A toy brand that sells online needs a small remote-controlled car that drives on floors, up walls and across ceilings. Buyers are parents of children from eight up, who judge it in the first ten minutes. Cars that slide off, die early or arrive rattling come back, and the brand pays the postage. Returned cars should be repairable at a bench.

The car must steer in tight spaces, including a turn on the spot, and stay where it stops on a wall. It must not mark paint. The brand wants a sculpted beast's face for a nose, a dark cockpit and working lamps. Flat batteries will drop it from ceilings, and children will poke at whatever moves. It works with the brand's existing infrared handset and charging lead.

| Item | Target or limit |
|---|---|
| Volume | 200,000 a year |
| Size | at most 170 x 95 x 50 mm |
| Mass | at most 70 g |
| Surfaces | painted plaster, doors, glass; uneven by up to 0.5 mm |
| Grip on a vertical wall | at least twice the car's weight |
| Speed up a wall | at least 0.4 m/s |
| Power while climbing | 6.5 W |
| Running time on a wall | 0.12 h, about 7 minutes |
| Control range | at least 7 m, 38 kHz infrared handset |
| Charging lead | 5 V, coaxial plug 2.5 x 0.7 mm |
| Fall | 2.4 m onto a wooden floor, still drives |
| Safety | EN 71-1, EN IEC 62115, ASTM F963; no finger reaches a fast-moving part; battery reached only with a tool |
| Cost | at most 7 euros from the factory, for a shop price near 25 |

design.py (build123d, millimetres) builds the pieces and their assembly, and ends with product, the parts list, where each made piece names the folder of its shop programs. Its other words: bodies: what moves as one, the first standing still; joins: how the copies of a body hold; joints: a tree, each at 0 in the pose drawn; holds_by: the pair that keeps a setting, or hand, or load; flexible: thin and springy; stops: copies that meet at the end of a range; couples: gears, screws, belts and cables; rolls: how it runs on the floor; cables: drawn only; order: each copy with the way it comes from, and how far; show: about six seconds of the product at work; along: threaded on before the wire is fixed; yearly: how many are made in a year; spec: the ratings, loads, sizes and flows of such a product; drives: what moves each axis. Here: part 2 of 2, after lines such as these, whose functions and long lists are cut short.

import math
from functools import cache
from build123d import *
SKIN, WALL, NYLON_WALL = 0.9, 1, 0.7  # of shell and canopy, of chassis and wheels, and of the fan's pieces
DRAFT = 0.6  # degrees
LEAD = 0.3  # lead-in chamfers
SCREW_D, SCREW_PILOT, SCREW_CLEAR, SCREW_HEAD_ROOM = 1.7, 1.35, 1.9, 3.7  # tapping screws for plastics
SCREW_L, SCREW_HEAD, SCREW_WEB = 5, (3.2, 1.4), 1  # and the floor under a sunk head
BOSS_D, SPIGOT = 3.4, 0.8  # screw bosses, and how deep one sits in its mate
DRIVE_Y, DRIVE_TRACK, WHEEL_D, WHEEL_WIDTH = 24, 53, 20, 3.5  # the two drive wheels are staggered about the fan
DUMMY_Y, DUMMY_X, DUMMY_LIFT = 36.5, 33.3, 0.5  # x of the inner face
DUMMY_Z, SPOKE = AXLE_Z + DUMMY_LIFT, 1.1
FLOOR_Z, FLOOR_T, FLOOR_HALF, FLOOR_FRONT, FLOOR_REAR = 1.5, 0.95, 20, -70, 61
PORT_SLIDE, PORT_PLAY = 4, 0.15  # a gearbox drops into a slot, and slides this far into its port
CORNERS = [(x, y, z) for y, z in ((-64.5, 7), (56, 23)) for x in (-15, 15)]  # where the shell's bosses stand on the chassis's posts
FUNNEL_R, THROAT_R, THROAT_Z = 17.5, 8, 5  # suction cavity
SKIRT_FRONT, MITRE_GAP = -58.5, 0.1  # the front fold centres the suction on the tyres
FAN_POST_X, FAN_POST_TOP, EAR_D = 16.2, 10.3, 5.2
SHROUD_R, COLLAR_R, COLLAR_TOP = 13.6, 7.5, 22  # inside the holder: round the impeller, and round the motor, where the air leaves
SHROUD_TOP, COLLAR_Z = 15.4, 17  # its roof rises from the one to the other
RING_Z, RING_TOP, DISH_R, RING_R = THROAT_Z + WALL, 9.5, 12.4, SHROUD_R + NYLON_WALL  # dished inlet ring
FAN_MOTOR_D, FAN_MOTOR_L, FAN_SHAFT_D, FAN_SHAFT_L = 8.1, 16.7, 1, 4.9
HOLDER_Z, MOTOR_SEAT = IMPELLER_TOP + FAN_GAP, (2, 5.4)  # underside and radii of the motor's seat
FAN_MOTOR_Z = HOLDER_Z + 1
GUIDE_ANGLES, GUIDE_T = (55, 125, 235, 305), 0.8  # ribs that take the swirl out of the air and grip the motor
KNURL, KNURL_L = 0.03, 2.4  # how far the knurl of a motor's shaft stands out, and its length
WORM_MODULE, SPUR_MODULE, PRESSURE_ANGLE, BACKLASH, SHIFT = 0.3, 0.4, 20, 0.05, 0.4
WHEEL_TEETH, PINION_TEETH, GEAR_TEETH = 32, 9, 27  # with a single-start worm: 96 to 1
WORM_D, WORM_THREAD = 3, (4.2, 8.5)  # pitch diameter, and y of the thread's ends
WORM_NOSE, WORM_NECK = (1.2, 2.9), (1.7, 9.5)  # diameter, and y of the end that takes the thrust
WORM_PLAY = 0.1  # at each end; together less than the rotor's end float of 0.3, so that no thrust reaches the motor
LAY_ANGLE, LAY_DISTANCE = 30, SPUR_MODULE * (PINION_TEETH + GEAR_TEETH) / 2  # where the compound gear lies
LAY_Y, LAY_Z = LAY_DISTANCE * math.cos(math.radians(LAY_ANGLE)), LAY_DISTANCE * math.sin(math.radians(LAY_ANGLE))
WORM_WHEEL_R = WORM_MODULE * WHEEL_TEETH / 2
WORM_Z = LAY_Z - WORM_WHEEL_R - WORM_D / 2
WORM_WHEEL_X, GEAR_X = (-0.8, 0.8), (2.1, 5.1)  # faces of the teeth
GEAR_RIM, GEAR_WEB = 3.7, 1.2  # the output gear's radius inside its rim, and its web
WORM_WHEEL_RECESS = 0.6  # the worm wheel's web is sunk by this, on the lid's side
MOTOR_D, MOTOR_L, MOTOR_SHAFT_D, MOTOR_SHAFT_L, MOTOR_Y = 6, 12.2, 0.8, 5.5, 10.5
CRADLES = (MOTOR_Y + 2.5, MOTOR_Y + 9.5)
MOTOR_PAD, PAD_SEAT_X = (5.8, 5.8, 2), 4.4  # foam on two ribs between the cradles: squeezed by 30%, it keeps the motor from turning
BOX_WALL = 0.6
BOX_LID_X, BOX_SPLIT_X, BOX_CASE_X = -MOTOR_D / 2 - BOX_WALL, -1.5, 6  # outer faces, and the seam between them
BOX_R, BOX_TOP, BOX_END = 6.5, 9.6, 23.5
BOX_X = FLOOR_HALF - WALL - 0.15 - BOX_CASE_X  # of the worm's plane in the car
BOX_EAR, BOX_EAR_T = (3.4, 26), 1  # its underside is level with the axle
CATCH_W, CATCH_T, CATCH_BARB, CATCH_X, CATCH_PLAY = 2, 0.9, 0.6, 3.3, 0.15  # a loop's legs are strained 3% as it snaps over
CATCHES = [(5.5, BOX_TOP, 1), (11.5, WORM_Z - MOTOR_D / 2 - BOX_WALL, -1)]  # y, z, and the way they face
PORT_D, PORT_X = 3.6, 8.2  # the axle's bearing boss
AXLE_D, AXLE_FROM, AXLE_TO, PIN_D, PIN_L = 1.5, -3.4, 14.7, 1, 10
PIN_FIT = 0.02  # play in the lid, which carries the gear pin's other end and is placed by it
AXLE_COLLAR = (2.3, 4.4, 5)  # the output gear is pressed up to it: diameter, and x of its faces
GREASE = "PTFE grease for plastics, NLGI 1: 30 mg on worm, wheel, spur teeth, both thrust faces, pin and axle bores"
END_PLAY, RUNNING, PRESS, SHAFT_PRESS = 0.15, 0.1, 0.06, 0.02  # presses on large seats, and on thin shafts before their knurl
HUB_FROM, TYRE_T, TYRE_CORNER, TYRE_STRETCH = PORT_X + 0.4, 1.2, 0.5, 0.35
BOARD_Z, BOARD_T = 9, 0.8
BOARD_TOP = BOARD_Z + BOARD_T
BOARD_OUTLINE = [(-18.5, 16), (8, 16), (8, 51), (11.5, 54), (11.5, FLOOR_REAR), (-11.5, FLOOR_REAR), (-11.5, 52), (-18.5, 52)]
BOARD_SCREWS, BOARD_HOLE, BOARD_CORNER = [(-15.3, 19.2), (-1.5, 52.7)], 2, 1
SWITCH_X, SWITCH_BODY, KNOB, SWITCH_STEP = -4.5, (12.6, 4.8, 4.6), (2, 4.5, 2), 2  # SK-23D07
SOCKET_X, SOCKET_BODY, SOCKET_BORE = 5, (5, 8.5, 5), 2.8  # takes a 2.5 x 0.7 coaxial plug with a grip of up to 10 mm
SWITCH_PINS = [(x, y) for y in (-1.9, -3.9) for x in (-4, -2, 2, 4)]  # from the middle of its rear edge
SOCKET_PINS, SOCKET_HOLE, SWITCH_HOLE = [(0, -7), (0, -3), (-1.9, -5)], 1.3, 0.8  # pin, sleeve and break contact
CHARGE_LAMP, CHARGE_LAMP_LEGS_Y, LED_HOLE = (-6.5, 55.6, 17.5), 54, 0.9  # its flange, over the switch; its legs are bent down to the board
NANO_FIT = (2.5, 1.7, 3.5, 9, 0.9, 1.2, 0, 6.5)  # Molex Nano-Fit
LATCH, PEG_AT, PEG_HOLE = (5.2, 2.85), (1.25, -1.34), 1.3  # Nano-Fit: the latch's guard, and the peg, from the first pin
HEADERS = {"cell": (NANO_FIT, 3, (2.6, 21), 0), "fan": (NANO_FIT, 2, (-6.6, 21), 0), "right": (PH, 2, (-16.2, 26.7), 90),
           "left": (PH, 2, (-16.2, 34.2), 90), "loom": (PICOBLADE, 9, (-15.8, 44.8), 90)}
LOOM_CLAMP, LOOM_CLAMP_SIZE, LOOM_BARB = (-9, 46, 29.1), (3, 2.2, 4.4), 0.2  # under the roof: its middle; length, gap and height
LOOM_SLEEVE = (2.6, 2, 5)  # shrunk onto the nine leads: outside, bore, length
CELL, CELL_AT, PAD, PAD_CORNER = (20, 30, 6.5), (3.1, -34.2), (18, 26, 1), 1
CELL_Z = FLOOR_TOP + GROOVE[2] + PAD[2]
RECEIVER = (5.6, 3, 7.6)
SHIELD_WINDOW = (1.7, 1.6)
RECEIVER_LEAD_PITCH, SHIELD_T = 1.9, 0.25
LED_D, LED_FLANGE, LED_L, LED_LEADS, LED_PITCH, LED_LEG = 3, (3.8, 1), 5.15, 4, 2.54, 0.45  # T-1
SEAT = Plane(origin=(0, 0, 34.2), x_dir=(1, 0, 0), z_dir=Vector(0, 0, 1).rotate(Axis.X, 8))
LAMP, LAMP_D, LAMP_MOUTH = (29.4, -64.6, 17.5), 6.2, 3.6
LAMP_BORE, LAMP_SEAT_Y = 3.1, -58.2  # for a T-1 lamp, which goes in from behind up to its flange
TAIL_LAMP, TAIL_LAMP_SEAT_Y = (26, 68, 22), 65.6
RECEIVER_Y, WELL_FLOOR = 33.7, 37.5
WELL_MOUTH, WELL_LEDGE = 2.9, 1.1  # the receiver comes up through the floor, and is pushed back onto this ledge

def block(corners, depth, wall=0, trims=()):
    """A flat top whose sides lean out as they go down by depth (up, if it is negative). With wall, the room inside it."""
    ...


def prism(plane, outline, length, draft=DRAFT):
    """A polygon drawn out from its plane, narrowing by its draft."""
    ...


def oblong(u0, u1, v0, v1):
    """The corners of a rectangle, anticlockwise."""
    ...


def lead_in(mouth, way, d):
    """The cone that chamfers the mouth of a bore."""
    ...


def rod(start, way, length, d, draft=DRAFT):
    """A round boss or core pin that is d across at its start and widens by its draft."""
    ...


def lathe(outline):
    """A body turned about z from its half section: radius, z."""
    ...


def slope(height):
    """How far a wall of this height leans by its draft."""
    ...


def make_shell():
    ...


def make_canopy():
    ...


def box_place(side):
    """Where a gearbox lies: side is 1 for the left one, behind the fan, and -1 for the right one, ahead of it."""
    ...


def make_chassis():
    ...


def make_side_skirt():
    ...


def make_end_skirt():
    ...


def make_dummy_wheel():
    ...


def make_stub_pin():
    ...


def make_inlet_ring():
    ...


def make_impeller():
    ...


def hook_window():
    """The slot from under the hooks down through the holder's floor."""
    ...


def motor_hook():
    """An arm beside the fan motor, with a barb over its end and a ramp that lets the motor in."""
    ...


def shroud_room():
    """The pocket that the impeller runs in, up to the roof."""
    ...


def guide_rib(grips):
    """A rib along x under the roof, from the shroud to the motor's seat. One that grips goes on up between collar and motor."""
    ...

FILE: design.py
def make_fan_holder():
    """A closed cup over the impeller. All the air goes in under its roof and up between collar and motor, and so cools the motor."""
    lean, flare, web = slope(SHROUD_TOP - RING_TOP), slope(COLLAR_TOP - COLLAR_Z), FAN_POST_TOP + SCREW_WEB
    with BuildPart() as holder:
        add(lathe([(COLLAR_R, RING_TOP), (RING_R, RING_TOP), (RING_R - lean, SHROUD_TOP + NYLON_WALL - 0.15), (COLLAR_R + NYLON_WALL + 2 * flare, COLLAR_Z + NYLON_WALL - 0.2),
                   (COLLAR_R + NYLON_WALL + flare, COLLAR_TOP), (COLLAR_R + flare, COLLAR_TOP), (COLLAR_R, COLLAR_Z)]))
        with BuildSketch(Plane.XY.offset(RING_TOP)):
            SlotCenterToCenter(2 * FAN_POST_X, EAR_D)
        extrude(amount=web - RING_TOP)
        add(shroud_room(), mode=Mode.SUBTRACT)
        with BuildSketch(Plane.XY.offset(HOLDER_Z)):
            Circle(MOTOR_SEAT[1])
            Circle(MOTOR_SEAT[0], mode=Mode.SUBTRACT)
        extrude(amount=FAN_MOTOR_Z - HOLDER_Z)
        add([guide_rib(True).rotate(Axis.Z, angle) for angle in GUIDE_ANGLES])
        add([part.rotate(Axis.Z, angle) for part in (motor_hook(), guide_rib(False)) for angle in (0, 180)])
        add(hook_window(), mode=Mode.SUBTRACT)
        for x in (-FAN_POST_X, FAN_POST_X):
            add([rod((x, 0, FAN_POST_TOP), (0, 0, 1), SCREW_WEB, SCREW_CLEAR, 0), rod((x, 0, FAN_POST_TOP), (0, 0, -1), 1, BOSS_D + RUNNING, 8)], mode=Mode.SUBTRACT)
    return holder.part


def coreless_can(d, length, shaft_d):
    """Its front face stands on z = 0, and the shaft points down."""
    bore = shaft_d / 2 + 0.02
    with BuildPart() as can:
        add(lathe([(bore, 0), (d / 2 - LEAD, 0), (d / 2, LEAD), (d / 2, length - 1), (d / 2 - 0.3, length - 1), (d / 2 - 0.3, length), (0, length), (0, length - 1.4),
                   (bore, length - 1.4)]))
    return can.part


def coreless_rotor(length, shaft_d, shaft_l):
    """The shaft, with a straight knurl near its end."""
    with BuildPart() as rotor:
        add(lathe([(0, -shaft_l), (shaft_d / 2 - 0.1, -shaft_l), (shaft_d / 2, 0.2 - shaft_l), (shaft_d / 2, length - 1.5), (0, length - 1.5)]))
        with BuildSketch(Plane.XY.offset(2 * LEAD - shaft_l)):
            with PolarLocations(shaft_d / 2 - KNURL, 10, 18):
                RegularPolygon(2 * KNURL, 4)
        extrude(amount=KNURL_L)
    return rotor.part


def make_fan_motor():
    return coreless_can(FAN_MOTOR_D, FAN_MOTOR_L, FAN_SHAFT_D)


def make_fan_rotor():
    return coreless_rotor(FAN_MOTOR_L, FAN_SHAFT_D, FAN_SHAFT_L)


# ---------------------------------------------------------------- wheel drive
def make_drive_motor():
    return coreless_can(MOTOR_D, MOTOR_L, MOTOR_SHAFT_D)


def make_drive_rotor():
    return coreless_rotor(MOTOR_L, MOTOR_SHAFT_D, MOTOR_SHAFT_L)


def foam_pad(width, length, thickness):
    with BuildPart() as pad:
        with BuildSketch():
            RectangleRounded(width, length, PAD_CORNER)
        extrude(amount=thickness)
    return pad.part


def make_motor_pad():
    return foam_pad(*MOTOR_PAD)


def teeth(module, count, shift=0, addendum=1, turn=0, backlash=BACKLASH):
    """An involute gear with one tooth at the angle turn."""
    pitch, pressure = module * count / 2, math.radians(PRESSURE_ANGLE)
    base, tip, root = pitch * math.cos(pressure), pitch + module * (addendum + shift), pitch - module * (1.25 - shift)
    involute = lambda angle: math.tan(angle) - angle
    thick = module * (math.pi / 2 + 2 * shift * math.tan(pressure)) - backlash / 2
    half = lambda r: thick / (2 * pitch) + involute(pressure) - involute(math.acos(min(base / r, 1)))
    foot = max(base, root)
    with BuildSketch() as gear:
        with BuildLine():
            for k in range(count):
                middle = math.radians(turn) + 2 * math.pi * k / count
                at = lambda r, side, more=0: (r * math.cos(middle + more + side * half(r)), r * math.sin(middle + more + side * half(r)))
                for side in (-1, 1):
                    ThreePointArc(at(foot, side), at((foot + tip) / 2, side), at(tip, side))
                    if root < base:
                        Line(at(root, side), at(foot, side))
                Line(at(tip, -1), at(tip, 1))
                Line(at(root, 1), at(root, -1, 2 * math.pi / count))
        make_face()
    return gear.sketch


# Gears, axle and hub are drawn along z, which is the gearbox's x; their x is its y.
GEAR_FROM, COMPOUND_FROM, GEAR_TO = BOX_LID_X + BOX_WALL + 1.1, WORM_WHEEL_X[0] - 0.7, BOX_CASE_X - BOX_WALL - END_PLAY


def make_output_gear():
    """A rim, a web and a hub, which is sunk for the axle's collar."""
    bore, hub, low, high = (AXLE_D - SHAFT_PRESS) / 2, 1.5, (sum(GEAR_X) - GEAR_WEB) / 2, (sum(GEAR_X) + GEAR_WEB) / 2
    collar_r, shoulder = AXLE_COLLAR[0] / 2 + RUNNING, AXLE_COLLAR[1]
    with BuildPart() as gear:
        with BuildSketch(Plane.XY.offset(GEAR_X[0])):
            add(teeth(SPUR_MODULE, GEAR_TEETH, -SHIFT, turn=LAY_ANGLE + 180 / GEAR_TEETH))
            Circle(GEAR_RIM, mode=Mode.SUBTRACT)
        extrude(amount=GEAR_X[1] - GEAR_X[0])
        add(lathe([(bore + LEAD, GEAR_FROM), (hub, GEAR_FROM), (hub + slope(low - GEAR_FROM), low), (GEAR_RIM, low), (GEAR_RIM, high), (collar_r + 0.8, high),
                   (collar_r + 0.8, GEAR_TO), (collar_r, GEAR_TO), (collar_r, shoulder), (bore + LEAD, shoulder), (bore, shoulder - LEAD), (bore, GEAR_FROM + LEAD)]))
    return gear.part


def make_compound_gear():
    """The worm wheel's flanks lie on a right-hand helix at the worm's lead angle, so that they bear in the middle and not on an edge."""
    with BuildPart() as gear:
        for x in (WORM_WHEEL_X[0], 0, WORM_WHEEL_X[1]):
            skew = x * WORM_MODULE / WORM_D  # the half of a flank that would overhang in the mould runs straight
            with BuildSketch(Plane.XY.offset(x)):
                add(teeth(WORM_MODULE, WHEEL_TEETH, turn=270 + math.degrees(skew / 2 / WORM_WHEEL_R), backlash=BACKLASH + 2 * abs(skew)))
        loft(ruled=True)
        with BuildSketch(Plane.XY.offset(WORM_WHEEL_X[1])):
            add(teeth(SPUR_MODULE, PINION_TEETH, SHIFT, 0.9, LAY_ANGLE + 180))
        extrude(amount=GEAR_TO - WORM_WHEEL_X[1])
        with BuildSketch(Plane.XY.offset(WORM_WHEEL_X[0])):
            Circle(WORM_WHEEL_R - 1.2)
            Circle(1.4, mode=Mode.SUBTRACT)
        extrude(amount=WORM_WHEEL_RECESS, mode=Mode.SUBTRACT)
        with BuildSketch(Plane.XY.offset(COMPOUND_FROM)):
            Circle(1.4)
        extrude(amount=WORM_WHEEL_X[0] - COMPOUND_FROM)
        Cylinder((PIN_D + RUNNING) / 2, 20, mode=Mode.SUBTRACT)
    return gear.part


def make_worm():
    """Along z, with a groove on its +x side at z = 0, where the wheel meets it. Single start, right hand.
    Its nose runs in the lid's bearing; the motor's shaft stops on the floor of its bore."""
    lead, flank = math.pi * WORM_MODULE, math.tan(math.radians(PRESSURE_ANGLE))
    pitch, tip, root = WORM_D / 2, WORM_D / 2 + WORM_MODULE, WORM_D / 2 - 1.25 * WORM_MODULE
    start, end, nose, neck, floor = (y - LAY_Y for y in (*WORM_THREAD, WORM_NOSE[1], WORM_NECK[1], MOTOR_Y - MOTOR_SHAFT_L))
    nose_r = WORM_NOSE[0] / 2
    gap = lambda r: lead / 4 + (r - pitch) * flank
    with BuildPart() as groove:
        with BuildSketch(Plane.XZ):
            Polygon((root, -gap(root)), (tip + 0.1, -gap(tip + 0.1)), (tip + 0.1, gap(tip + 0.1)), (root, gap(root)), align=None)
        with BuildLine():
            Helix(lead, lead, pitch)
        sweep(is_frenet=True)
    with BuildPart() as worm:
        with Locations((0, 0, start)):
            Cylinder(tip, end - start, rotation=(0, 0, 70), align=(Align.CENTER, Align.CENTER, Align.MIN))
        for k in range(math.floor(start / lead) - 1, math.ceil(end / lead) + 1):
            add(groove.part.moved(Location((0, 0, k * lead))), mode=Mode.SUBTRACT)
        add(lathe([(0, nose), (nose_r - LEAD, nose), (nose_r, nose + LEAD), (nose_r, start), (0, start)]))
        add(rod((0, 0, end), (0, 0, 1), neck - end, WORM_NECK[0], 0))
        add([rod((0, 0, floor), (0, 0, 1), neck - floor, MOTOR_SHAFT_D - SHAFT_PRESS, 0), lead_in((0, 0, neck), (0, 0, -1), MOTOR_SHAFT_D - 0.3)], mode=Mode.SUBTRACT)
    return worm.part


def make_gear_pin():
    """It lies between the lid's blind hole and the chassis's wall, and can't walk out."""
    with BuildPart() as pin:
        Cylinder(PIN_D / 2, PIN_L, align=(Align.CENTER, Align.CENTER, Align.MIN))
        chamfer(pin.edges().filter_by(GeomType.CIRCLE), 0.1)
    return pin.part


AXLE_PROFILE = [(0, AXLE_FROM), (AXLE_D / 2 - 0.2, AXLE_FROM), (AXLE_D / 2, AXLE_FROM + LEAD), (AXLE_D / 2, AXLE_COLLAR[1]),
                *((AXLE_COLLAR[0] / 2, x) for x in AXLE_COLLAR[1:]), (AXLE_D / 2, AXLE_COLLAR[2]), (AXLE_D / 2, AXLE_TO - LEAD), (AXLE_D / 2 - 0.2, AXLE_TO), (0, AXLE_TO)]
AXLE_KNURLS = [(-0.5, AXLE_COLLAR[1] - 0.5), (HUB_FROM + 1, AXLE_TO - 1)]  # under the output gear and under the hub


def make_axle():
    with BuildPart() as axle:
        add(lathe(AXLE_PROFILE))
    return axle.part


TREAD_Z, RIM_R, BEAD = DRIVE_TRACK / 2 - BOX_X, WHEEL_D / 2 - TYRE_T, (0.35, 0.6)  # the bead that keeps the tyre: height, half width


def make_drive_hub():
    bore, near, far = (AXLE_D - SHAFT_PRESS) / 2, TREAD_Z - WHEEL_WIDTH / 2, TREAD_Z + WHEEL_WIDTH / 2
    low, high, inside = TREAD_Z - SPOKE / 2, TREAD_Z + SPOKE / 2, RIM_R - WALL
    with BuildPart() as hub:
        add(lathe([(bore + LEAD, HUB_FROM), (1.65, HUB_FROM), (1.65 + slope(low - HUB_FROM), low), (inside, low), (inside, near), (RIM_R, near),
                   (RIM_R, TREAD_Z - BEAD[1]), (RIM_R + BEAD[0], TREAD_Z), (RIM_R, TREAD_Z + BEAD[1]), (RIM_R, far), (inside, far), (inside, high), (1.7, high),
                   (1.65, AXLE_TO + WALL), (0, AXLE_TO + WALL), (0, AXLE_TO), (bore, AXLE_TO), (bore, HUB_FROM + LEAD)]))
        with BuildSketch(Plane.XY.offset(low)):
            with PolarLocations(5, 5):
                Circle(2.3)
        extrude(amount=SPOKE, mode=Mode.SUBTRACT)
    return hub.part


def make_tyre():
    bore, half = RIM_R - TYRE_STRETCH, WHEEL_WIDTH / 2
    with BuildPart() as tyre:
        with BuildSketch(Plane.XZ) as section:
            Polygon((bore, -half), (WHEEL_D / 2, -half), (WHEEL_D / 2, half), (bore, half), (bore, BEAD[1] + 0.1), (bore + BEAD[0], 0), (bore, -BEAD[1] - 0.1), align=None)
            fillet(section.vertices().group_by(Axis.X)[-1], TYRE_CORNER)
        revolve(axis=Axis.Z)
    return tyre.part


def box_outline(inward=0):
    """The gearbox seen along the axle, at its seam."""
    roof, belly = WORM_Z + MOTOR_D / 2 + BOX_WALL - inward, WORM_Z - MOTOR_D / 2 - BOX_WALL + inward
    r, top, end, wheel = BOX_R - inward, BOX_TOP - inward, BOX_END - inward, BOX_TOP - LAY_Z - inward
    shoulder, corner = (-r * math.cos(math.radians(55)), r * math.sin(math.radians(55))), wheel * math.tan(math.radians(22.5))
    with BuildSketch() as outline:
        with BuildLine():
            ThreePointArc(shoulder, (-r, 0), (0, -r))
            Polyline((0, -r), (MOTOR_Y - 2, belly), (end, belly), (end, roof), (LAY_Y + wheel + 0.2, roof), (LAY_Y + wheel, LAY_Z + corner), (LAY_Y + corner, top),
                     (shoulder[0] + (top - shoulder[1]) / math.tan(math.radians(35)), top), shoulder)
        make_face()
    return outline.sketch


def box_half(face_x):
    """A tray from the seam to its outer face, drawn along z like the gears."""
    depth, way = abs(face_x - BOX_SPLIT_X), (0, 0, math.copysign(1, face_x))
    seam = Location((0, 0, BOX_SPLIT_X))
    with BuildPart() as tray:
        extrude(box_outline(-slope(depth)).moved(seam), depth, dir=way, taper=DRAFT)
        extrude(box_outline(BOX_WALL - slope(depth)).moved(seam), depth - BOX_WALL, dir=way, taper=DRAFT, mode=Mode.SUBTRACT)
    return tray.solid()


def box_notches():
    """Open toward the seam: the window over the motor, and the way out for its leads."""
    seam, roof = Plane.XY.offset(BOX_SPLIT_X), WORM_Z + MOTOR_D / 2
    return [prism(seam, oblong(MOTOR_Y + 5.5, MOTOR_Y + 10.5, roof - 0.5, roof + 2), 2.9, 1),
            prism(seam, oblong(BOX_END - 1.5, BOX_END + 1, WORM_Z - 1.7, WORM_Z + 1), 2.2, 1)]


def catch_lug(y, z, way):
    """The ramp on the case that a loop of the lid snaps over."""
    plane = Plane((y - CATCH_W / 2, 0, 0), x_dir=(0, 1, 0), z_dir=(1, 0, 0))
    crest = z + way * (CATCH_BARB + 0.1)
    return prism(plane, [(z - way * 0.3, CATCH_X - 2.4), (crest, CATCH_X - 0.5), (crest, CATCH_X), (z - way * 0.3, CATCH_X)], CATCH_W, 0)


def make_gearbox_case():
    floor, belly, roof = BOX_CASE_X - BOX_WALL, WORM_Z - MOTOR_D / 2, WORM_Z + MOTOR_D / 2
    seam = Plane.XY.offset(BOX_SPLIT_X)
    with BuildPart() as case:
        add(box_half(BOX_CASE_X))
        # The wall between the motor's face and the worm's neck, whose thrust it takes; it is slotted for the shaft. Two cradles lie under the can.
        wall = oblong(WORM_NECK[1] + WORM_PLAY + slope(-BOX_SPLIT_X), MOTOR_Y - 0.1, belly - 0.3, WORM_Z + 1.8)
        add(prism(seam, wall, floor - BOX_SPLIT_X + 0.1, -DRAFT))
        add(prism(seam, oblong(MOTOR_Y - 2, MOTOR_Y + 1, WORM_Z - 0.55, WORM_Z + 0.55), 2.05, 1), mode=Mode.SUBTRACT)
        for y in CRADLES:
            add(prism(Plane.XY.offset(1.5), oblong(y - BOX_WALL / 2, y + BOX_WALL / 2, belly - 0.3, roof + 0.3), floor - 1.4, 0))
        for z in (WORM_Z - 0.9, WORM_Z + 0.9):
            add(prism(Plane.XY.offset(PAD_SEAT_X), oblong(*CRADLES, z - BOX_WALL / 2, z + BOX_WALL / 2), floor - PAD_SEAT_X + 0.1, 0))
        add(rod((MOTOR_Y, WORM_Z, 0), (1, 0, 0), MOTOR_L, MOTOR_D - 0.04, 0), mode=Mode.SUBTRACT)
        add(box_notches(), mode=Mode.SUBTRACT)
        # The boss that sits in the chassis's port, and the forked ear for the screw
        add(rod((0, 0, PORT_X), (0, 0, -1), PORT_X - BOX_CASE_X, PORT_D, 0))
        add(lathe([(PORT_D / 2 - LEAD, PORT_X), (PORT_D / 2 + LEAD, PORT_X - 2 * LEAD), (PORT_D / 2 + LEAD, PORT_X)]), mode=Mode.SUBTRACT)
        ear_x, ear_y = BOX_EAR
        with BuildSketch(Plane.XZ.offset(-BOX_EAR_T)):
            Polygon(*oblong(BOX_END - 0.4, ear_y + 2, ear_x - 2.2, BOX_CASE_X), align=None)
            with Locations((ear_y, ear_x + 2)):
                SlotCenterToCenter(4, SCREW_CLEAR, rotation=90, mode=Mode.SUBTRACT)
        extrude(amount=BOX_EAR_T)
        add([catch_lug(*catch) for catch in CATCHES])
        add([rod((0, 0, floor), (0, 0, 1), 5, AXLE_D + RUNNING, 0), lead_in((0, 0, floor), (0, 0, 1), AXLE_D),
             rod((LAY_Y, LAY_Z, floor), (0, 0, 1), 1, PIN_D - SHAFT_PRESS, 0)], mode=Mode.SUBTRACT)
    return case.part


def catch_loop(y, z, way):
    """Two legs and a bar, which reach from the lid over the case."""
    half, near, far = CATCH_W / 2 + RUNNING, z + way * RUNNING, z + way * (RUNNING + CATCH_T)
    seam, catching_face, outer = Plane.XY.offset(BOX_SPLIT_X), CATCH_X + CATCH_PLAY, half + CATCH_T
    with BuildPart() as loop:
        add(prism(seam, oblong(y - outer, y + outer, near, far), catching_face + BOX_WALL - BOX_SPLIT_X))
        with BuildSketch(seam):
            Polygon(*oblong(y - outer, y + outer, z - way * 0.3, far), align=None)
        extrude(amount=BOX_SPLIT_X - BOX_LID_X, dir=(0, 0, -1), taper=DRAFT)
        add(block([(u, v, catching_face, DRAFT) for u, v in oblong(y - half, y + half, z - 2, z + 2)], 10), mode=Mode.SUBTRACT)
    return loop.solid()


def worm_bearing():
    """A post on the lid, with a groove for the worm's nose. The groove's end takes the worm's thrust."""
    floor, top, half = BOX_LID_X + BOX_WALL, 1.2, (WORM_NOSE[0] + RUNNING) / 2
    thrust, mouth = WORM_NOSE[1] - WORM_PLAY, WORM_THREAD[0] - 0.3
    with BuildPart() as post:
        add(block([(y, z, top, DRAFT) for y, z in oblong(thrust - 0.9, mouth, WORM_Z - half - 0.8, WORM_Z + half + 0.7)], top - floor))
        with BuildSketch(Plane.YZ.offset(thrust)):
            with Locations((WORM_Z, top)):
                SlotCenterToCenter(2 * top, 2 * half, rotation=90)
                Polygon((-half - LEAD, 0), (0, -half - LEAD), (half + LEAD, 0), align=None)
        extrude(amount=2, mode=Mode.SUBTRACT)
    return post.solid()


def make_gearbox_lid():
    floor, pin_end = BOX_LID_X + BOX_WALL, BOX_CASE_X - PIN_L - RUNNING
    with BuildPart() as lid:
        add(box_half(BOX_LID_X))
        add([worm_bearing(), *(catch_loop(*catch) for catch in CATCHES)])
        add(rod((LAY_Y, LAY_Z, pin_end - 0.6), (0, 0, 1), BOX_LID_X - pin_end + 0.6, PIN_D + 1.5, 10))
        for end, d, play, bottom in (((0, 0, GEAR_FROM - END_PLAY), AXLE_D, RUNNING, BOX_LID_X), ((LAY_Y, LAY_Z, COMPOUND_FROM - END_PLAY), PIN_D, PIN_FIT, pin_end)):
            add(rod(end, (0, 0, -1), end[2] - floor, d + 1.8, 0))
            add([rod(end, (0, 0, -1), end[2] - bottom, d + play, 0), lead_in(end, (0, 0, -1), d)], mode=Mode.SUBTRACT)
    return lid.part


# ---------------------------------------------------------------- electrics
def header_place(name):
    _, _, (x, y), turn = HEADERS[name]
    return Location((x, y, BOARD_TOP), (0, 0, turn))


def header_pins(name):
    """x of each pin, from the header's middle."""
    (pitch, *_), ways, *_ = HEADERS[name]
    return [(k - (ways - 1) / 2) * pitch for k in range(ways)]


def header_pegs(name):
    """Where a header's peg stands, if it has one."""
    return [(header_pins(name)[0] + PEG_AT[0], PEG_AT[1])] if HEADERS[name][0] == NANO_FIT else []


def board_holes():
    """x, y and diameter of the holes for leads and pegs."""
    holes = [(*spot(header_place(name), (x, 0))[:2], series[5]) for name, (series, *_) in HEADERS.items() for x in header_pins(name)]
    holes += [(*spot(header_place(name), peg)[:2], PEG_HOLE) for name in HEADERS for peg in header_pegs(name)]
    holes += [(CHARGE_LAMP[0] + way * LED_PITCH / 2, CHARGE_LAMP_LEGS_Y, LED_HOLE) for way in (-1, 1)]
    return holes + [(SWITCH_X + x, FLOOR_REAR + y, SWITCH_HOLE) for x, y in SWITCH_PINS] + [(SOCKET_X + x, FLOOR_REAR + y, SOCKET_HOLE) for x, y in SOCKET_PINS]


def make_board():
    with BuildPart() as board:
        with BuildSketch() as plan:
            Polygon(*BOARD_OUTLINE, align=None)
            fillet(plan.vertices(), BOARD_CORNER)
            with Locations(*BOARD_SCREWS):
                Circle(BOARD_HOLE / 2, mode=Mode.SUBTRACT)
            for x, y, d in board_holes():
                with Locations((x, y)):
                    Circle(d / 2, mode=Mode.SUBTRACT)
        extrude(amount=BOARD_T)
    return board.part


STANDING = (Align.CENTER, Align.CENTER, Align.MIN)
HANGING = (Align.CENTER, Align.CENTER, Align.MAX)


def plug_body(name, tight=0):
    """What enters a header: a block with a key on one side."""
    (_, end, depth, height, _, _, middle, _), *_ = HEADERS[name]
    with BuildPart() as body:
        with Locations((0, middle, 1.2)):
            Box(2 * (header_pins(name)[-1] + end) - 1 + tight, depth - 1, height - 1.2, align=STANDING)
        with Locations((0, middle + (depth - 0.5) / 2, 2.2)):
            Box(1, 0.5, height - 2.2, align=STANDING)
    return body.solid()


def header(name):
    (_, end, depth, height, pin, _, middle, _), *_ = HEADERS[name]
    with BuildPart() as socket:
        with Locations((0, middle)):
            Box(2 * (header_pins(name)[-1] + end), depth, height, align=STANDING)
        add(plug_body(name), mode=Mode.SUBTRACT)
        with Locations(*((x, 0) for x in header_pins(name))):
            Cylinder(pin / 2, BOARD_T + 1, align=HANGING)
        for peg in header_pegs(name):
            with Locations(peg):
                Cylinder(PEG_HOLE / 2 - RUNNING, BOARD_T + 0.5, align=HANGING)
            with BuildSketch():
                with Locations((0, -(depth + LATCH[1]) / 2)):
                    Rectangle(*LATCH)
                with Locations((0, -(depth + LATCH[1] - 0.5) / 2)):
                    Rectangle(LATCH[0] - 1, LATCH[1] - 0.5, mode=Mode.SUBTRACT)
            extrude(amount=height)
    return socket.part


def plug(name):
    (_, end, depth, height, _, _, middle, proud), *_ = HEADERS[name]
    with BuildPart() as housing:
        add(plug_body(name, PRESS))
        with Locations((0, middle, height)):
            Box(2 * (header_pins(name)[-1] + end) - 0.3, depth - 1, proud, align=STANDING)
        if HEADERS[name][0] == NANO_FIT:
            root, arm = 0.5 - depth / 2, -depth / 2 - 1
            latch = [(root, height + 2), (root, height + 1), (arm, height + 1), (arm, height - 4), (arm - 0.8, height - 4), (arm - 0.8, height + 5), (arm, height + 5), (arm, height + 2)]
            add(prism(Plane.YZ.offset(-1.5), latch, 3, 0))
    return housing.part


def make_cell_header():
    return header("cell")


def make_cell_plug():
    return plug("cell")


def make_fan_header():
    return header("fan")


def make_fan_plug():
    return plug("fan")


def make_motor_header():
    return header("left")


def make_motor_plug():
    return plug("left")


def make_loom_header():
    return header("loom")


def make_loom_plug():
    return plug("loom")


def make_mode_switch():
    """Its origin is the middle of its lower rear edge."""
    width, depth, height = SWITCH_BODY
    with BuildPart() as switch:
        Box(width, depth, height, align=(Align.CENTER, Align.MAX, Align.MIN))
        with Locations((0, -0.5, height / 2)):
            Box(2 * SWITCH_STEP + 5, 2.6, 3.1, align=(Align.CENTER, Align.MAX, Align.CENTER), mode=Mode.SUBTRACT)
            Box(2 * SWITCH_STEP + KNOB[0] + 0.4, 1, KNOB[2] + 0.2, align=(Align.CENTER, Align.MIN, Align.CENTER), mode=Mode.SUBTRACT)
        with Locations(*SWITCH_PINS):
            Cylinder(0.25, BOARD_T + 1, align=HANGING)
    return switch.part


def make_switch_slider():
    with BuildPart() as slider:
        with Locations((0, -0.55, 0)):
            Box(5, 2.5, 3, align=(Align.CENTER, Align.MAX, Align.CENTER))
            Box(*KNOB, align=(Align.CENTER, Align.MIN, Align.CENTER))
    return slider.part


def make_charge_socket():
    """Its origin is the middle of its lower rear edge."""
    axis = (0, 0, SOCKET_BODY[2] / 2)
    with BuildPart() as socket:
        Box(*SOCKET_BODY, align=(Align.CENTER, Align.MAX, Align.MIN))
        add(rod(axis, (0, -1, 0), 7, SOCKET_BORE, 0) - rod(Vector(axis) - (0, 1, 0), (0, -1, 0), 6, 0.65, 0), mode=Mode.SUBTRACT)
        with Locations(*SOCKET_PINS):
            Cylinder(0.5, BOARD_T + 1, align=HANGING)
    return socket.part


def make_cell():
    with BuildPart() as cell:
        Box(*CELL, align=STANDING)
        fillet(cell.edges().filter_by(Axis.Y), 1.5)
    return cell.part


def make_cell_pad():
    return foam_pad(*PAD)


def make_receiver():
    width, depth, height = RECEIVER
    with BuildPart() as receiver:
        Box(width, depth, height - SHIELD_T, align=STANDING)
        with Locations((0, 0.6 - depth / 2, 4.2)):
            Sphere(1.9, rotation=(0, 0, 90))
        with GridLocations(RECEIVER_LEAD_PITCH, 0, 3, 1):
            Box(0.5, 0.4, LED_LEADS, align=HANGING)
    return receiver.part


def make_receiver_shield():
    width, depth, height = RECEIVER
    back, top = depth / 2, height - SHIELD_T
    with BuildPart() as shield:
        add(prism(Plane.YZ.offset(-width / 2 + 0.2), [(-back, top), (back, top), (back, 1), (back + SHIELD_T, 1), (back + SHIELD_T, height), (-back, height)], width - 0.4, 0))
        with Locations((0, 0, top)):
            with GridLocations(SHIELD_WINDOW[0] + 0.6, 0, 2, 1):
                Box(*SHIELD_WINDOW, SHIELD_T, align=STANDING, mode=Mode.SUBTRACT)
    return shield.part


def lamp_body(legs):
    with BuildPart() as lamp:
        Cylinder(LED_D / 2, LED_L, align=STANDING)
        fillet(lamp.edges().sort_by(Axis.Z)[-1], LED_D / 2 - 0.05)
        Cylinder(LED_FLANGE[0] / 2, LED_FLANGE[1], align=STANDING)
        with GridLocations(LED_PITCH, 0, 2, 1):
            Box(LED_LEG, LED_LEG, legs, align=HANGING)
    return lamp.solid()

def make_lamp():
    with BuildPart() as lamp:
        add(lamp_body(LED_LEADS))
    return lamp.part


def make_charge_lamp():
    """Its legs are bent at a right angle, toward +y."""
    knee, drop = CHARGE_LAMP[1] - CHARGE_LAMP_LEGS_Y, CHARGE_LAMP[2] - BOARD_Z + 1
    with BuildPart() as lamp:
        add(lamp_body(knee + LED_LEG / 2))
        with Locations((0, drop / 2, -knee)):
            with GridLocations(LED_PITCH, 0, 2, 1):
                Box(LED_LEG, drop, LED_LEG)
    return lamp.part


def make_loom_sleeve():
    outside, bore, length = LOOM_SLEEVE
    with BuildPart() as sleeve:
        Cylinder(outside / 2, length)
        Cylinder(bore / 2, length, mode=Mode.SUBTRACT)
    return sleeve.part


def make_screw():
    head_d, head = SCREW_HEAD
    with BuildPart() as screw:
        add(lathe([(0, -SCREW_L), (0.15, -SCREW_L), (SCREW_D / 2, 1.36 - SCREW_L), (SCREW_D / 2, 0), (head_d / 2, 0), (head_d / 2, 0.8), (1.1, head), (0, head)]))
        with Locations((0, 0, head)):
            for turn in (0, 90):
                Box(1.8, 0.4, 0.8, rotation=(0, 0, turn), align=HANGING, mode=Mode.SUBTRACT)
    return screw.part


# ---------------------------------------------------------------- places
SIDES = {"right": -1, "left": 1}  # copies 1 and 2 of the drive's pieces
AXLE_FRAME = Plane.YZ.location
LAY_FRAME = Plane.YZ.location * Location((LAY_Y, LAY_Z))
DUMMIES = [(side, y) for y in (-DUMMY_Y, DUMMY_Y) for side in (-1, 1)]
SWITCH_AT = (SWITCH_X, FLOOR_REAR, BOARD_TOP)
KNOB_AT = (SWITCH_X - SWITCH_STEP, FLOOR_REAR, BOARD_TOP + SWITCH_BODY[2] / 2)


def worm_frame(y):
    return Plane((0, y, WORM_Z), x_dir=(0, 0, 1), z_dir=(0, 1, 0)).location


def dummy_place(side, y, out=0):
    return Plane((side * (DUMMY_X + out), y, DUMMY_Z), x_dir=(0, 1, 0), z_dir=(side, 0, 0)).location


def head_lamp_place(side):
    return Location((side * LAMP[0], LAMP_SEAT_Y + LED_FLANGE[1], LAMP[2]), (90, 0, 0))


def tail_lamp_place(side):
    return Location((side * TAIL_LAMP[0], TAIL_LAMP_SEAT_Y - LED_FLANGE[1], TAIL_LAMP[2]), (-90, 0, 0))


def spot(place, point=(0, 0, 0)):
    """Where a point of a placed piece lies in the car."""
    return [round(v, 4) for v in (place * Location(point)).position]


if __name__ == "__main__":
    boxes = [box_place(side) for side in SIDES.values()]
    case, lid, motor, rotor, worm = make_gearbox_case(), make_gearbox_lid(), make_drive_motor(), make_drive_rotor(), make_worm()
    compound, pin, gear, axle, hub, tyre = make_compound_gear(), make_gear_pin(), make_output_gear(), make_axle(), make_drive_hub(), make_tyre()
    dummy, stub_pin, side_skirt, end_skirt = make_dummy_wheel(), make_stub_pin(), make_side_skirt(), make_end_skirt()
    motor_pad, motor_header, motor_plug, lamp, screw = make_motor_pad(), make_motor_header(), make_motor_plug(), make_lamp(), make_screw()
    cell_pad, middle = make_cell_pad(), (SKIRT_FRONT + FLOOR_REAR) / 2
    assembly = Compound(children=[
        Location() * make_chassis(),  # Chassis-1
        Location() * make_shell(),  # Shell-1
        SEAT.location * make_canopy(),  # Canopy-1
        Location() * make_inlet_ring(),  # Inlet ring-1
        Location() * make_fan_holder(),  # Fan holder-1
        Location() * make_impeller(),  # Impeller-1
        Location((0, 0, FAN_MOTOR_Z)) * make_fan_motor(),  # Fan motor-1
        Location((0, 0, FAN_MOTOR_Z)) * make_fan_rotor(),  # Fan rotor-1
        *[box * AXLE_FRAME * case for box in boxes],  # Gearbox case
        *[box * AXLE_FRAME * lid for box in boxes],  # Gearbox lid
        *[box * AXLE_FRAME * Location((sum(CRADLES) / 2, WORM_Z, PAD_SEAT_X - MOTOR_PAD[2])) * motor_pad for box in boxes],  # Motor pad
        *[box * worm_frame(MOTOR_Y) * motor for box in boxes],  # Drive motor
        *[box * worm_frame(MOTOR_Y) * rotor for box in boxes],  # Drive rotor
        *[box * worm_frame(LAY_Y) * worm for box in boxes],  # Worm
        *[box * LAY_FRAME * compound for box in boxes],  # Compound gear
        *[box * LAY_FRAME * Location((0, 0, BOX_CASE_X - PIN_L)) * pin for box in boxes],  # Gear pin
        *[box * AXLE_FRAME * gear for box in boxes],  # Output gear
        *[box * AXLE_FRAME * axle for box in boxes],  # Axle
        *[box * AXLE_FRAME * hub for box in boxes],  # Drive hub
        *[box * AXLE_FRAME * Location((0, 0, TREAD_Z)) * tyre for box in boxes],  # Tyre
        *[dummy_place(side, y) * dummy for side, y in DUMMIES],  # Dummy wheel
        *[dummy_place(side, y, -RUNNING) * stub_pin for side, y in DUMMIES],  # Stub pin
        *[Location((side * FLOOR_HALF, middle, FLOOR_Z), (0, 0, 90 - 90 * side)) * side_skirt for side in (-1, 1)],  # Side skirt
        *[Location((0, y, FLOOR_Z), (0, 0, turn)) * end_skirt for y, turn in ((SKIRT_FRONT, -90), (FLOOR_REAR, 90))],  # End skirt
        Location((0, 0, BOARD_Z)) * make_board(),  # Board-1
        Location(SWITCH_AT) * make_mode_switch(),  # Mode switch-1
        Location(KNOB_AT) * make_switch_slider(),  # Switch slider-1
        Location((SOCKET_X, FLOOR_REAR, BOARD_TOP)) * make_charge_socket(),  # Charging socket-1
        header_place("cell") * make_cell_header(),  # Cell header-1
        header_place("cell") * make_cell_plug(),  # Cell plug-1
        header_place("fan") * make_fan_header(),  # Fan header-1
        header_place("fan") * make_fan_plug(),  # Fan plug-1
        *[header_place(name) * motor_header for name in SIDES],  # Motor header
        *[header_place(name) * motor_plug for name in SIDES],  # Motor plug
        header_place("loom") * make_loom_header(),  # Loom header-1
        header_place("loom") * make_loom_plug(),  # Loom plug-1
        Location(CHARGE_LAMP, (-90, 0, 0)) * make_charge_lamp(),  # Charge lamp-1
        Location(LOOM_CLAMP, (0, 90, 0)) * make_loom_sleeve(),  # Loom sleeve-1
        Location((*CELL_AT, CELL_Z - PAD[2])) * cell_pad,  # Cell pad-1
        Location((*CELL_AT, CELL_Z)) * make_cell(),  # Cell-1
        Location((0, RECEIVER_Y, WELL_FLOOR)) * make_receiver(),  # Receiver-1
        Location((0, RECEIVER_Y, WELL_FLOOR)) * make_receiver_shield(),  # Receiver shield-1
        *[head_lamp_place(side) * lamp for side in (-1, 1)],  # Head lamp
        *[tail_lamp_place(side) * lamp for side in (-1, 1)],  # Tail lamp
        *[Location((way * FAN_POST_X, 0, FAN_POST_TOP + SCREW_WEB)) * screw for way in (-1, 1)],  # Screw
        *[box * Location((*BOX_EAR, BOX_EAR_T)) * screw for box in boxes],  # Screw
        *[Location((x, y, BOARD_TOP)) * screw for x, y in BOARD_SCREWS],  # Screw
        *[Location((x, y, z - SCREW_WEB), (180, 0, 0)) * screw for x, y, z in CORNERS],  # Screw
    ])

# ---------------------------------------------------------------- wiring
UP, DOWN, FORWARD, BACKWARD = [0, 0, 1], [0, 0, -1], [0, -1, 0], [0, 1, 0]
POWER_WIRE, MOTOR_WIRE, SIGNAL_WIRE = 1.3, 0.9, 0.55  # 22, 26 and 32 AWG over the insulation
LOOM_LOOP = [(2, 46.5, 28), (8, 39.5, 26.5), (3, 30.5, 25.5), (-6, 31.5, 25.5), (-10.5, 38, 24.5)]  # slack that lets the shell lift 40 mm off


def wire(d, colour, start, leaves, way, end, arrives):
    """A lead that leaves its start and arrives at its end in the directions given."""
    points = [Vector(p) for p in (start, *way, end)]
    headings = [Vector(leaves), *((b - a).normalized() + (c - b).normalized() for a, b, c in zip(points, points[1:], points[2:])), Vector(arrives)]
    return {"d": d, "finish": f"{colour} plastic", "through": [["frame", list(p), list(h.normalized())] for p, h in zip(points, headings)]}


def plug_way(name, way):
    """Where the lead of one way enters its plug."""
    (_, _, _, height, _, _, middle, proud), *_ = HEADERS[name]
    return spot(header_place(name), (header_pins(name)[way], middle, height + proud))


def lamp_lead(place, way):
    return spot(place, (way * LED_PITCH / 2, 0, -LED_LEADS))


def motor_lead(side, way):
    return spot(box_place(side), (-0.4, MOTOR_Y + MOTOR_L, WORM_Z - 0.35 + way * 0.5))


def shifted(points, by):
    return [Vector(p) + by for p in points]


def loom_lead(way, colour, start, leaves, approach):
    """A lead from a lamp or the receiver, through the sleeve under the roof and round the loop to its way of the plug. Eight lie round the ninth."""
    clamp, run = Vector(LOOM_CLAMP), Vector(LOOM_SLEEVE[2] / 2, 0, 0)
    path = [*(clamp + run * k for k in (-2.6, -1, 1, 2)), *(Vector(point) for point in LOOM_LOOP)]
    beside, above, _ = Vector((LOOM_SLEEVE[1] - SIGNAL_WIRE) / 2 * (way < 8), 0).rotate(Axis.Z, 45 * way)
    bundled = [p + (b - a).cross(Vector(DOWN)).normalized() * beside + (0, 0, above) for a, p, b in zip(path, path[1:], [*path[2:], path[-1]])]
    end = plug_way("loom", way)
    return wire(SIGNAL_WIRE, colour, start, leaves, [*approach, *bundled, Vector(end) + (1, -0.5, 4.5)], end, DOWN)


def wiring():
    cell_end = Vector(CELL_AT[0], CELL_AT[1] + CELL[1] / 2, CELL_Z + CELL[2] / 2)
    leads = [wire(d, colour, cell_end + (3.3 + 1.5 * k, 0, 0), BACKWARD,
                  [*shifted([(6.5, -16.2, 8.1), (6.8, -14.4, 10.8), (7.3, -13.3, 19.7), (8.5, -1.4, 27)], (1.5 * k, 0, 0)), Vector(plug_way("cell", k)) + (1.5, -5.5, 5.6)], plug_way("cell", k), DOWN)
             for k, (d, colour) in enumerate(((POWER_WIRE, "red"), (POWER_WIRE, "black"), (MOTOR_WIRE, "white")))]
    for k, colour in enumerate(("red", "black")):
        leads.append(wire(POWER_WIRE, colour, (2.4 * k - 1.2, 0, FAN_MOTOR_Z + FAN_MOTOR_L), UP,
                          shifted([(-2.3, 5.3, 37.2), (-6, 17, 32)], (2.4 * k, 0, 0)), plug_way("fan", k), DOWN))
    for k, colour in enumerate(("red", "blue")):
        leads.append(wire(MOTOR_WIRE, colour, motor_lead(-1, 1 - 2 * k), FORWARD,
                          [(-12, -52 - k, 11.5), *shifted([(-10.3, -47, 15.7), (-7.5, -36, 15.5), (-7.3, -22, 17), (-10.5, -4, 20.5), (-13, 14, 21)], (0, 0, k)),
                           Vector(plug_way("right", k)) + (0.5, -3.3, 3.7 + k)], plug_way("right", k), DOWN))
        leads.append(wire(MOTOR_WIRE, colour, motor_lead(1, 1 - 2 * k), BACKWARD,
                          [(12, 51.1 + k, 11.2), *shifted([(9.1, 47, 16.2), (0, 41, 17.5)], (0, 0, k)), Vector(plug_way("left", k)) + (4, 1, 3.9)], plug_way("left", k), DOWN))
    # The loom is soldered, sleeved and tested before it goes into the shell. The legs of lamps and receiver are drawn bare
    right, left = head_lamp_place(-1), head_lamp_place(1)
    along_the_right = [(-23, -47, 17.5), (-11.5, -42, 18), (-7.3, -33, 19.5), (-7.3, -20, 22), (-10, 0, 25), (-13, 25, 27.5), (-19, 40.5, 29)]
    leads += [loom_lead(0, "white", lamp_lead(right, -1), BACKWARD, shifted(along_the_right, (-0.3, 0.5, 0.7))),
              loom_lead(1, "black", lamp_lead(right, 1), BACKWARD, along_the_right),
              wire(SIGNAL_WIRE, "black", lamp_lead(right, 1), BACKWARD, [(-23, -49, 16.5), (0, -48, 16.5), (23, -49, 16.5)], lamp_lead(left, -1), FORWARD),
              loom_lead(2, "white", lamp_lead(left, 1), BACKWARD, [(24, -46, 17.5), (5, -38, 18.5), *shifted(along_the_right[3:], (0.8, 0, 0.5))])]
    for k, colour in enumerate(("yellow", "black", "red")):
        leads.append(loom_lead(3 + k, colour, ((k - 1) * RECEIVER_LEAD_PITCH, RECEIVER_Y, WELL_FLOOR - LED_LEADS), DOWN,
                               shifted([(-5.5, 35.5, 28), (-14, 37.5, 27.5), (-19, 42, 27.8)], (0, 0, 0.7 * k))))
    right, left = tail_lamp_place(-1), tail_lamp_place(1)
    leads += [loom_lead(6, "orange", lamp_lead(left, 1), FORWARD, [(21, 51.5, 23.5), (0, 51, 25), (-13, 52.3, 26), (-18.5, 50.3, 27.5)]),
              wire(SIGNAL_WIRE, "black", lamp_lead(left, -1), FORWARD, [(19, 51.5, 22), (0, 50, 22), (-19, 51.5, 22)], lamp_lead(right, 1), BACKWARD),
              loom_lead(7, "black", lamp_lead(right, 1), FORWARD, [(-23, 53, 24.5), (-19, 48, 28)]),
              loom_lead(8, "orange", lamp_lead(right, -1), FORWARD, [(-25, 53, 25), (-19.5, 48, 29)])]
    return leads


# ---------------------------------------------------------------- product
FAN_MOTOR = "coreless DC motor 8.1 x 16.7, 3.4 V 7 W, 53000 rpm, knurled shaft"
DRIVE_MOTOR = "coreless DC motor 6 x 12.2, 3.2 V 1 W, 50000 rpm, knurled shaft"
SWITCH = "slide switch SK-23D07, 2 poles, 3 detented positions, 50 V 0.5 A"
IR_RECEIVER = "infrared receiver module 38 kHz, 2.7 to 5.5 V, shielded"
WORM_RATIO, SPUR_RATIO = WHEEL_TEETH, GEAR_TEETH / PINION_TEETH


def made(folder, material, finish):
    return {"folder": folder, "material": material, "finish": finish}


def bought(name, finish, grams):
    return {"bought": name, "finish": finish, "grams": grams}


def copies(name, *numbers):
    return [f"{name}-{n}" for n in numbers]


def put(names, way=None, travel=0):
    step = {"put": [names] if isinstance(names, str) else names}
    return step | {"from": way, "travel": travel} if way else step


def drive_steps(n, name, side):
    """One gearbox is filled from its open side, greased, snapped shut and given its wheel. It drops into its slot, slides into its port, and takes one screw."""
    inward, outward = [-side, 0, 0], [side, 0, 0]
    return [{"group": f"{name} motor", "steps": [put([f"Drive motor-{n}", f"Drive rotor-{n}"]), put(f"Worm-{n}", [0, -side, 0], 8)]},
            {"group": f"{name} axle", "steps": [put(f"Axle-{n}"), put(f"Output gear-{n}", inward, 12)]},
            {"group": f"{name} wheel", "steps": [put(f"Drive hub-{n}"), put(f"Tyre-{n}", outward, 8)]},
            {"group": f"{name} drive", "steps": [put(f"Gearbox case-{n}"), put([f"Gear pin-{n}", f"Motor pad-{n}"], inward, 12), put(f"@{name} axle", inward, 20),
                                                 put(f"Compound gear-{n}", inward, 12), put(f"@{name} motor", inward, 12) | {"grease": GREASE},
                                                 put(f"Gearbox lid-{n}", inward, 12), put(f"@{name} wheel", outward, 15)]},
            {"put": [f"@{name} drive"], "path": [[0, -side * PORT_SLIDE, 0], [0, 0, 25]]}, put(f"Screw-{2 + n}", UP, 15)]


def drive_joints(name, side):
    box = box_place(side)
    return [{"name": f"{name} wheel", "type": "hinge", "on": "frame", "moves": f"{name} wheel", "at": spot(box), "axis": [1, 0, 0]},
            {"name": f"{name} compound gear", "type": "hinge", "on": "frame", "moves": f"{name} compound gear", "at": spot(box * LAY_FRAME), "axis": [1, 0, 0]},
            {"name": f"{name} worm", "type": "hinge", "on": "frame", "moves": f"{name} worm", "at": spot(box * worm_frame(LAY_Y)), "axis": [0, 1, 0]}]


DRIVES = [(n, name, side) for n, (name, side) in enumerate(SIDES.items(), 1)]
HEADER_COPIES = ["Cell header-1", "Fan header-1", "Motor header-1", "Motor header-2", "Loom header-1"]
PLUG_COPIES = [name.replace("header", "plug") for name in HEADER_COPIES]
SKIRTS = [*copies("Side skirt", 1, 2), *copies("End skirt", 1, 2)]
LAMPS = [*copies("Head lamp", 1, 2), *copies("Tail lamp", 1, 2)]

product = {
    "name": "Wall-climbing RC car",
    "yearly": 200000,
    "pieces": {
        "Shell": made("shell", "ABS", "#c4101e paint"),
        "Canopy": made("canopy", "ABS", "#1c1a1c plastic"),
        "Chassis": made("chassis", "ABS", "black plastic"),
        "Inlet ring": made("inlet_ring", "PA6", "black plastic"),
        "Fan holder": made("fan_holder", "PA6", "black plastic"),
        "Impeller": made("impeller", "PA6", "black plastic"),
        "Gearbox case": made("gearbox_case", "PA6", "#e8e4d8 plastic"),
        "Gearbox lid": made("gearbox_lid", "PA6", "#e8e4d8 plastic"),
        "Worm": made("worm", "acetal (POM)", "white plastic"),
        "Compound gear": made("compound_gear", "PA6", "#e0d8b8 plastic"),
        "Output gear": made("output_gear", "acetal (POM)", "white plastic"),
        "Axle": made("axle", "cold-heading steel C10C", "nickel"),
        "Drive hub": made("drive_hub", "ABS", "black plastic"),
        "Tyre": made("tyre", "silicone", "grey rubber"),
        "Dummy wheel": made("dummy_wheel", "PP", "#26262a plastic"),
        "Stub pin": made("stub_pin", "cold-heading steel C10C", "nickel"),
        "Side skirt": made("side_skirt", "fabric", "white fabric"),  # soft, airtight calendered nylon cloth, die-cut and creased hot, with an adhesive strip
        "End skirt": made("end_skirt", "fabric", "white fabric"),  # the same
        "Motor pad": made("motor_pad", "foam", "grey foam"),
        "Cell pad": made("cell_pad", "foam", "grey foam"),
        "Board": made("board", "FR4", "green plastic"),
        "Fan motor": bought(FAN_MOTOR, "nickel", 3.98),
        "Fan rotor": bought(FAN_MOTOR, "steel", 0.12),
        "Drive motor": bought(DRIVE_MOTOR, "nickel", 1.24),
        "Drive rotor": bought(DRIVE_MOTOR, "steel", 0.06),
        "Gear pin": {"bought": f"ISO2338 {PIN_D}x{PIN_L}"},
        "Screw": {"bought": f"TAPPING {SCREW_D}x{SCREW_L}"},
        "Cell": bought("lithium polymer cell 652030, 3.7 V 250 mAh 20C, with protection circuit and thermistor", "aluminium", 7),
        "Mode switch": bought(SWITCH, "steel", 0.5),
        "Switch slider": bought(SWITCH, "black plastic", 0.1),
        "Charging socket": bought("DC socket with break contact for a 2.5 x 0.7 plug, 5 V 0.5 A", "black plastic", 0.35),
        "Cell header": bought("Molex Nano-Fit header 105309, 3 ways, 6.5 A", "black plastic", 0.5),
        "Cell plug": bought("Molex Nano-Fit plug 105307 with contacts for 22 AWG, 3 ways, 6.5 A", "black plastic", 0.5),
        "Fan header": bought("Molex Nano-Fit header 105309, 2 ways, 6.5 A", "black plastic", 0.4),
        "Fan plug": bought("Molex Nano-Fit plug 105307 with contacts for 22 AWG, 2 ways, 6.5 A", "black plastic", 0.35),
        "Motor header": bought("JST PH header B2B-PH-K, 2 ways, 2 A", "white plastic", 0.1),
        "Motor plug": bought("JST PH plug PHR-2 with contacts, 2 A", "white plastic", 0.1),
        "Loom header": bought("Molex PicoBlade header 53047, 9 ways", "white plastic", 0.15),
        "Loom plug": bought("Molex PicoBlade plug 51021, 9 ways", "white plastic", 0.15),
        "Receiver": bought(IR_RECEIVER, "black plastic", 0.25),
        "Receiver shield": bought(IR_RECEIVER, "nickel", 0.1),
        "Head lamp": bought("LED 3 mm, white, smoked lens, 3 V 10 mA", "#2a282c plastic", 0.12),
        "Tail lamp": bought("LED 3 mm, red, 2 V 10 mA", "#ff4030 plastic", 0.12),
        "Charge lamp": bought("LED 3 mm, red, 2 V 3 mA", "#ff4030 plastic", 0.12),
        "Loom sleeve": bought("heat-shrink sleeve, adhesive-lined, 5 long", "black plastic", 0.02) | {"flexible": True},
    },
    "bodies": {
        "frame": ["Chassis-1"],
        "fan": ["Fan rotor-1", "Impeller-1"],
        **{f"{name} wheel": [f"{piece}-{n}" for piece in ("Axle", "Output gear", "Drive hub", "Tyre")] for n, name, _ in DRIVES},
        **{f"{name} compound gear": [f"Compound gear-{n}"] for n, name, _ in DRIVES},
        **{f"{name} worm": [f"Drive rotor-{n}", f"Worm-{n}"] for n, name, _ in DRIVES},
        **{f"dummy wheel {n}": [f"Dummy wheel-{n}"] for n in range(1, 5)},
        "slider": ["Switch slider-1"],
    },
    "joins": [
        ["Canopy-1", "Shell-1", "glue"], ["Receiver-1", "Shell-1", "glue"], *([name, "Shell-1", "glue"] for name in LAMPS),
        ["Loom sleeve-1", "Shell-1", "clamp"],
        ["Fan motor-1", "Fan holder-1", "snap"],  # the guide ribs also grip it
        ["Impeller-1", "Fan rotor-1", "press"],
        *([f"{a}-{n}", f"{b}-{n}", how] for n in (1, 2) for a, b, how in (
            ("Worm", "Drive rotor", "press"), ("Gear pin", "Gearbox case", "press"), ("Gearbox lid", "Gearbox case", "snap"),
            ("Output gear", "Axle", "press"), ("Drive hub", "Axle", "press"))),
        *([f"Tyre-{n}", f"Drive hub-{n}", "press"] for n in (1, 2)),  # stretched over the hub's bead
        *([f"Stub pin-{n}", "Chassis-1", "press"] for n in range(1, 5)),
        *([name, "Chassis-1", "glue"] for name in (*SKIRTS, "Cell pad-1")), ["Cell-1", "Cell pad-1", "glue"],  # adhesive tape
        *([name, "Board-1", "solder"] for name in (*HEADER_COPIES, "Mode switch-1", "Charging socket-1", "Charge lamp-1")),
        *([plug_copy, header_copy, "press"] for plug_copy, header_copy in zip(PLUG_COPIES, HEADER_COPIES)),  # latches and friction locks, undone by hand
    ],
    "joints": [
        {"name": "fan", "type": "hinge", "on": "frame", "moves": "fan", "at": [0, 0, FAN_MOTOR_Z], "axis": UP},
        *(joint for _, name, side in DRIVES for joint in drive_joints(name, side)),
        *({"name": f"dummy wheel {n}", "type": "hinge", "on": "frame", "moves": f"dummy wheel {n}", "at": spot(dummy_place(side, y)), "axis": [1, 0, 0]}
          for n, (side, y) in enumerate(DUMMIES, 1)),
        {"name": "mode", "type": "slide", "on": "frame", "moves": "slider", "at": list(KNOB_AT), "axis": [1, 0, 0], "range": [0, 2 * SWITCH_STEP],
         "holds_by": ["Switch slider-1", "Mode switch-1"]},  # off, floor, wall
    ],
    "stops": [{"joint": "mode", "at": at, "between": ["Switch slider-1", "Mode switch-1"]} for at in (0, 2 * SWITCH_STEP)],
    "couples": [couple for n, name, _ in DRIVES for couple in (
        {"follows": f"{name} compound gear", "drive": f"{name} wheel", "ratio": -SPUR_RATIO, "between": [f"Compound gear-{n}", f"Output gear-{n}"]},
        {"follows": f"{name} worm", "drive": f"{name} compound gear", "ratio": -WORM_RATIO, "between": [f"Worm-{n}", f"Compound gear-{n}"]})],
    # The fan takes 0.8 mNm at 34,000 rpm and draws 570 Pa over 122 x 43 mm: 3 N, 4.6 times the car's weight. The cell's 5 A set its peak.
    # Its 1 l/s pass the can at 9 m/s and take its 1.6 W away at about 75 C, which the nylon holder bears.
    # A wheel climbs with 4.2 mNm at 440 rpm. Behind its bridge its motor stalls at 0.7 mNm; through 96 to 1, greased, at 40% that is over 25 mNm.
    # A turn on the spot skids the staggered tyres: 8 to 10 mNm, over the rating but for a second or two at a time, as in all cars of this kind.
    # Pushed by hand against the locked worm, a tyre skids at 80 mNm: 15 N and about 40 MPa on a spur tooth, where acetal bears 65.
    "drives": [
        {"joint": "fan", "by": ["Fan motor-1", "Fan rotor-1"], "rated": 0.001, "peak": 0.0027, "speed": 34000 * 6},
        *({"joint": f"{name} wheel", "by": [f"Drive motor-{n}", f"Drive rotor-{n}"], "rated": 0.005, "peak": 0.025, "speed": 450 * 6} for n, name, _ in DRIVES),
    ],
    "rolls": {"along": FORWARD, "wheels": [[f"{name} wheel", f"Tyre-{n}"] for n, name, _ in DRIVES]},
    # Supply: one 3.7 V cell with its own protection, on the cell plug (plus, minus, thermistor; 6.5 A), and a resettable fuse of 2.6 A in its plus.
    #   Charging: 5 V, 0.25 A from the socket through the TP4056, which watches the thermistor and lights the charge lamp until the cell is full.
    #   Switched rail: 3.7 V, 1.75 A on a wall and 3.9 A with both wheels held, behind a P-channel transistor whose gate the mode switch pulls down.
    #   In "off" the switch lets go of that gate, which cuts all three motors: it is the only stop. A plug in the socket opens the same path, so the car is off while it charges.
    # Fan motor: 1.6 A at 2.8 V, started softly and pulsed by a SiS454DN with a flyback diode; red and black leads to the fan plug (6.5 A).
    #   The controller reads its shunt, and stops a jammed fan (5 A) after 0.2 s over 2.5 A; a resettable fuse of 2 A backs that up.
    # Wheel motors: 0.25 A climbing, 0.5 A in a turn, each on a bridge of the DRV8833, which limits it to 1.3 A; red and blue leads to a motor plug each (2 A).
    #   The controller reads both shunts, and rests a motor after 2 s over 0.6 A (a tyre that slips against a stop takes 0.7); the fan runs on.
    # Receiver: 1 mA, to an input of the ATtiny1626; three leads of the loom. Lamps: 10 mA, each on an output; six leads of the loom.
    #   The controller also reads the cell's voltage, and flashes all four lamps when a minute of charge is left on a wall.
    # There are no brakes or encoders. The worms, at 5.7 degrees of lead, only just lock, so at rest each bridge shorts its motor.
    "cables": wiring(),
    "order": [
        put("Chassis-1"),
        *(step for drive in DRIVES for step in drive_steps(*drive)),
        put("Inlet ring-1", UP, 15),
        {"group": "fan unit", "steps": [put("Fan holder-1"), put(["Fan motor-1", "Fan rotor-1"], UP, 26), put("Impeller-1", DOWN, 10)]},
        put("@fan unit", UP, 20), put(copies("Screw", 1, 2), UP, 15),
        *(put(copies(piece, *numbers), [side, 0, 0], 12) for side, numbers in ((-1, (1, 3)), (1, (2, 4))) for piece in ("Dummy wheel", "Stub pin")),
        {"group": "board", "steps": [put("Board-1"), put([*HEADER_COPIES, "Charging socket-1"], UP, 10), put(["Mode switch-1", "Switch slider-1"], UP, 10),
                                     put("Charge lamp-1", UP, 12)]},
        put("@board", UP, 30), put(copies("Screw", 5, 6), UP, 15),
        put("Cell pad-1", UP, 20), put("Cell-1", UP, 20),
        put(PLUG_COPIES[1:], UP, 12), put("Cell plug-1", UP, 12),  # the loom's plug goes in while the finished body lies beside the chassis
        # Receiver, lamps and sleeve hang on the finished loom, and all go in from inside
        {"group": "body", "steps": [put("Shell-1"), put("Canopy-1", list(SEAT.z_dir), 12),
                                    {"put": ["Receiver-1", "Receiver shield-1"], "path": [[0, -WELL_LEDGE - END_PLAY, 0], [0, 0, -45]]},
                                    {"put": copies("Head lamp", 1, 2), "path": [[0, 5, 0], [0, 0, -30]]},
                                    {"put": copies("Tail lamp", 1, 2), "path": [[0, -8, 0], [0, 0, -30]]}, put("Loom sleeve-1", DOWN, 30)]},
        put("@body", UP, 45), put(copies("Screw", 7, 8, 9, 10), DOWN, 15), put(SKIRTS[:2], DOWN, 8), put(SKIRTS[2:], DOWN, 8),
    ],
    "show": [
        {"move": {"mode": 2 * SWITCH_STEP}, "light": True, "seconds": 0.6},
        {"move": {"fan": 1440}, "seconds": 0.8},
        {"move": {"roll": 200, "fan": 5040}, "seconds": 2, "steady": True},
        {"move": {"fan": 6120}, "seconds": 0.6, "steady": True},
        {"move": {"roll": 0, "fan": 9720}, "seconds": 2, "steady": True},
    ],
    "spec": {"size": [152, 85, 45], "grams": 66, "volts": 3.7, "watts": 6.5, "run_hours": 0.12,
             "loads": [{"on": "Chassis-1", "newtons": 3, "way": DOWN, "at": [0, 0, THROAT_Z]}, *({"joint": f"{name} wheel", "newton_metres": 0.025} for name in SIDES)],
             "flows": [{"of": "air", "bar": 0.006, "in": [0, 3, THROAT_Z - 1], "out": [0, (FAN_MOTOR_D / 2 + COLLAR_R) / 2, COLLAR_TOP - 1]}]},
}
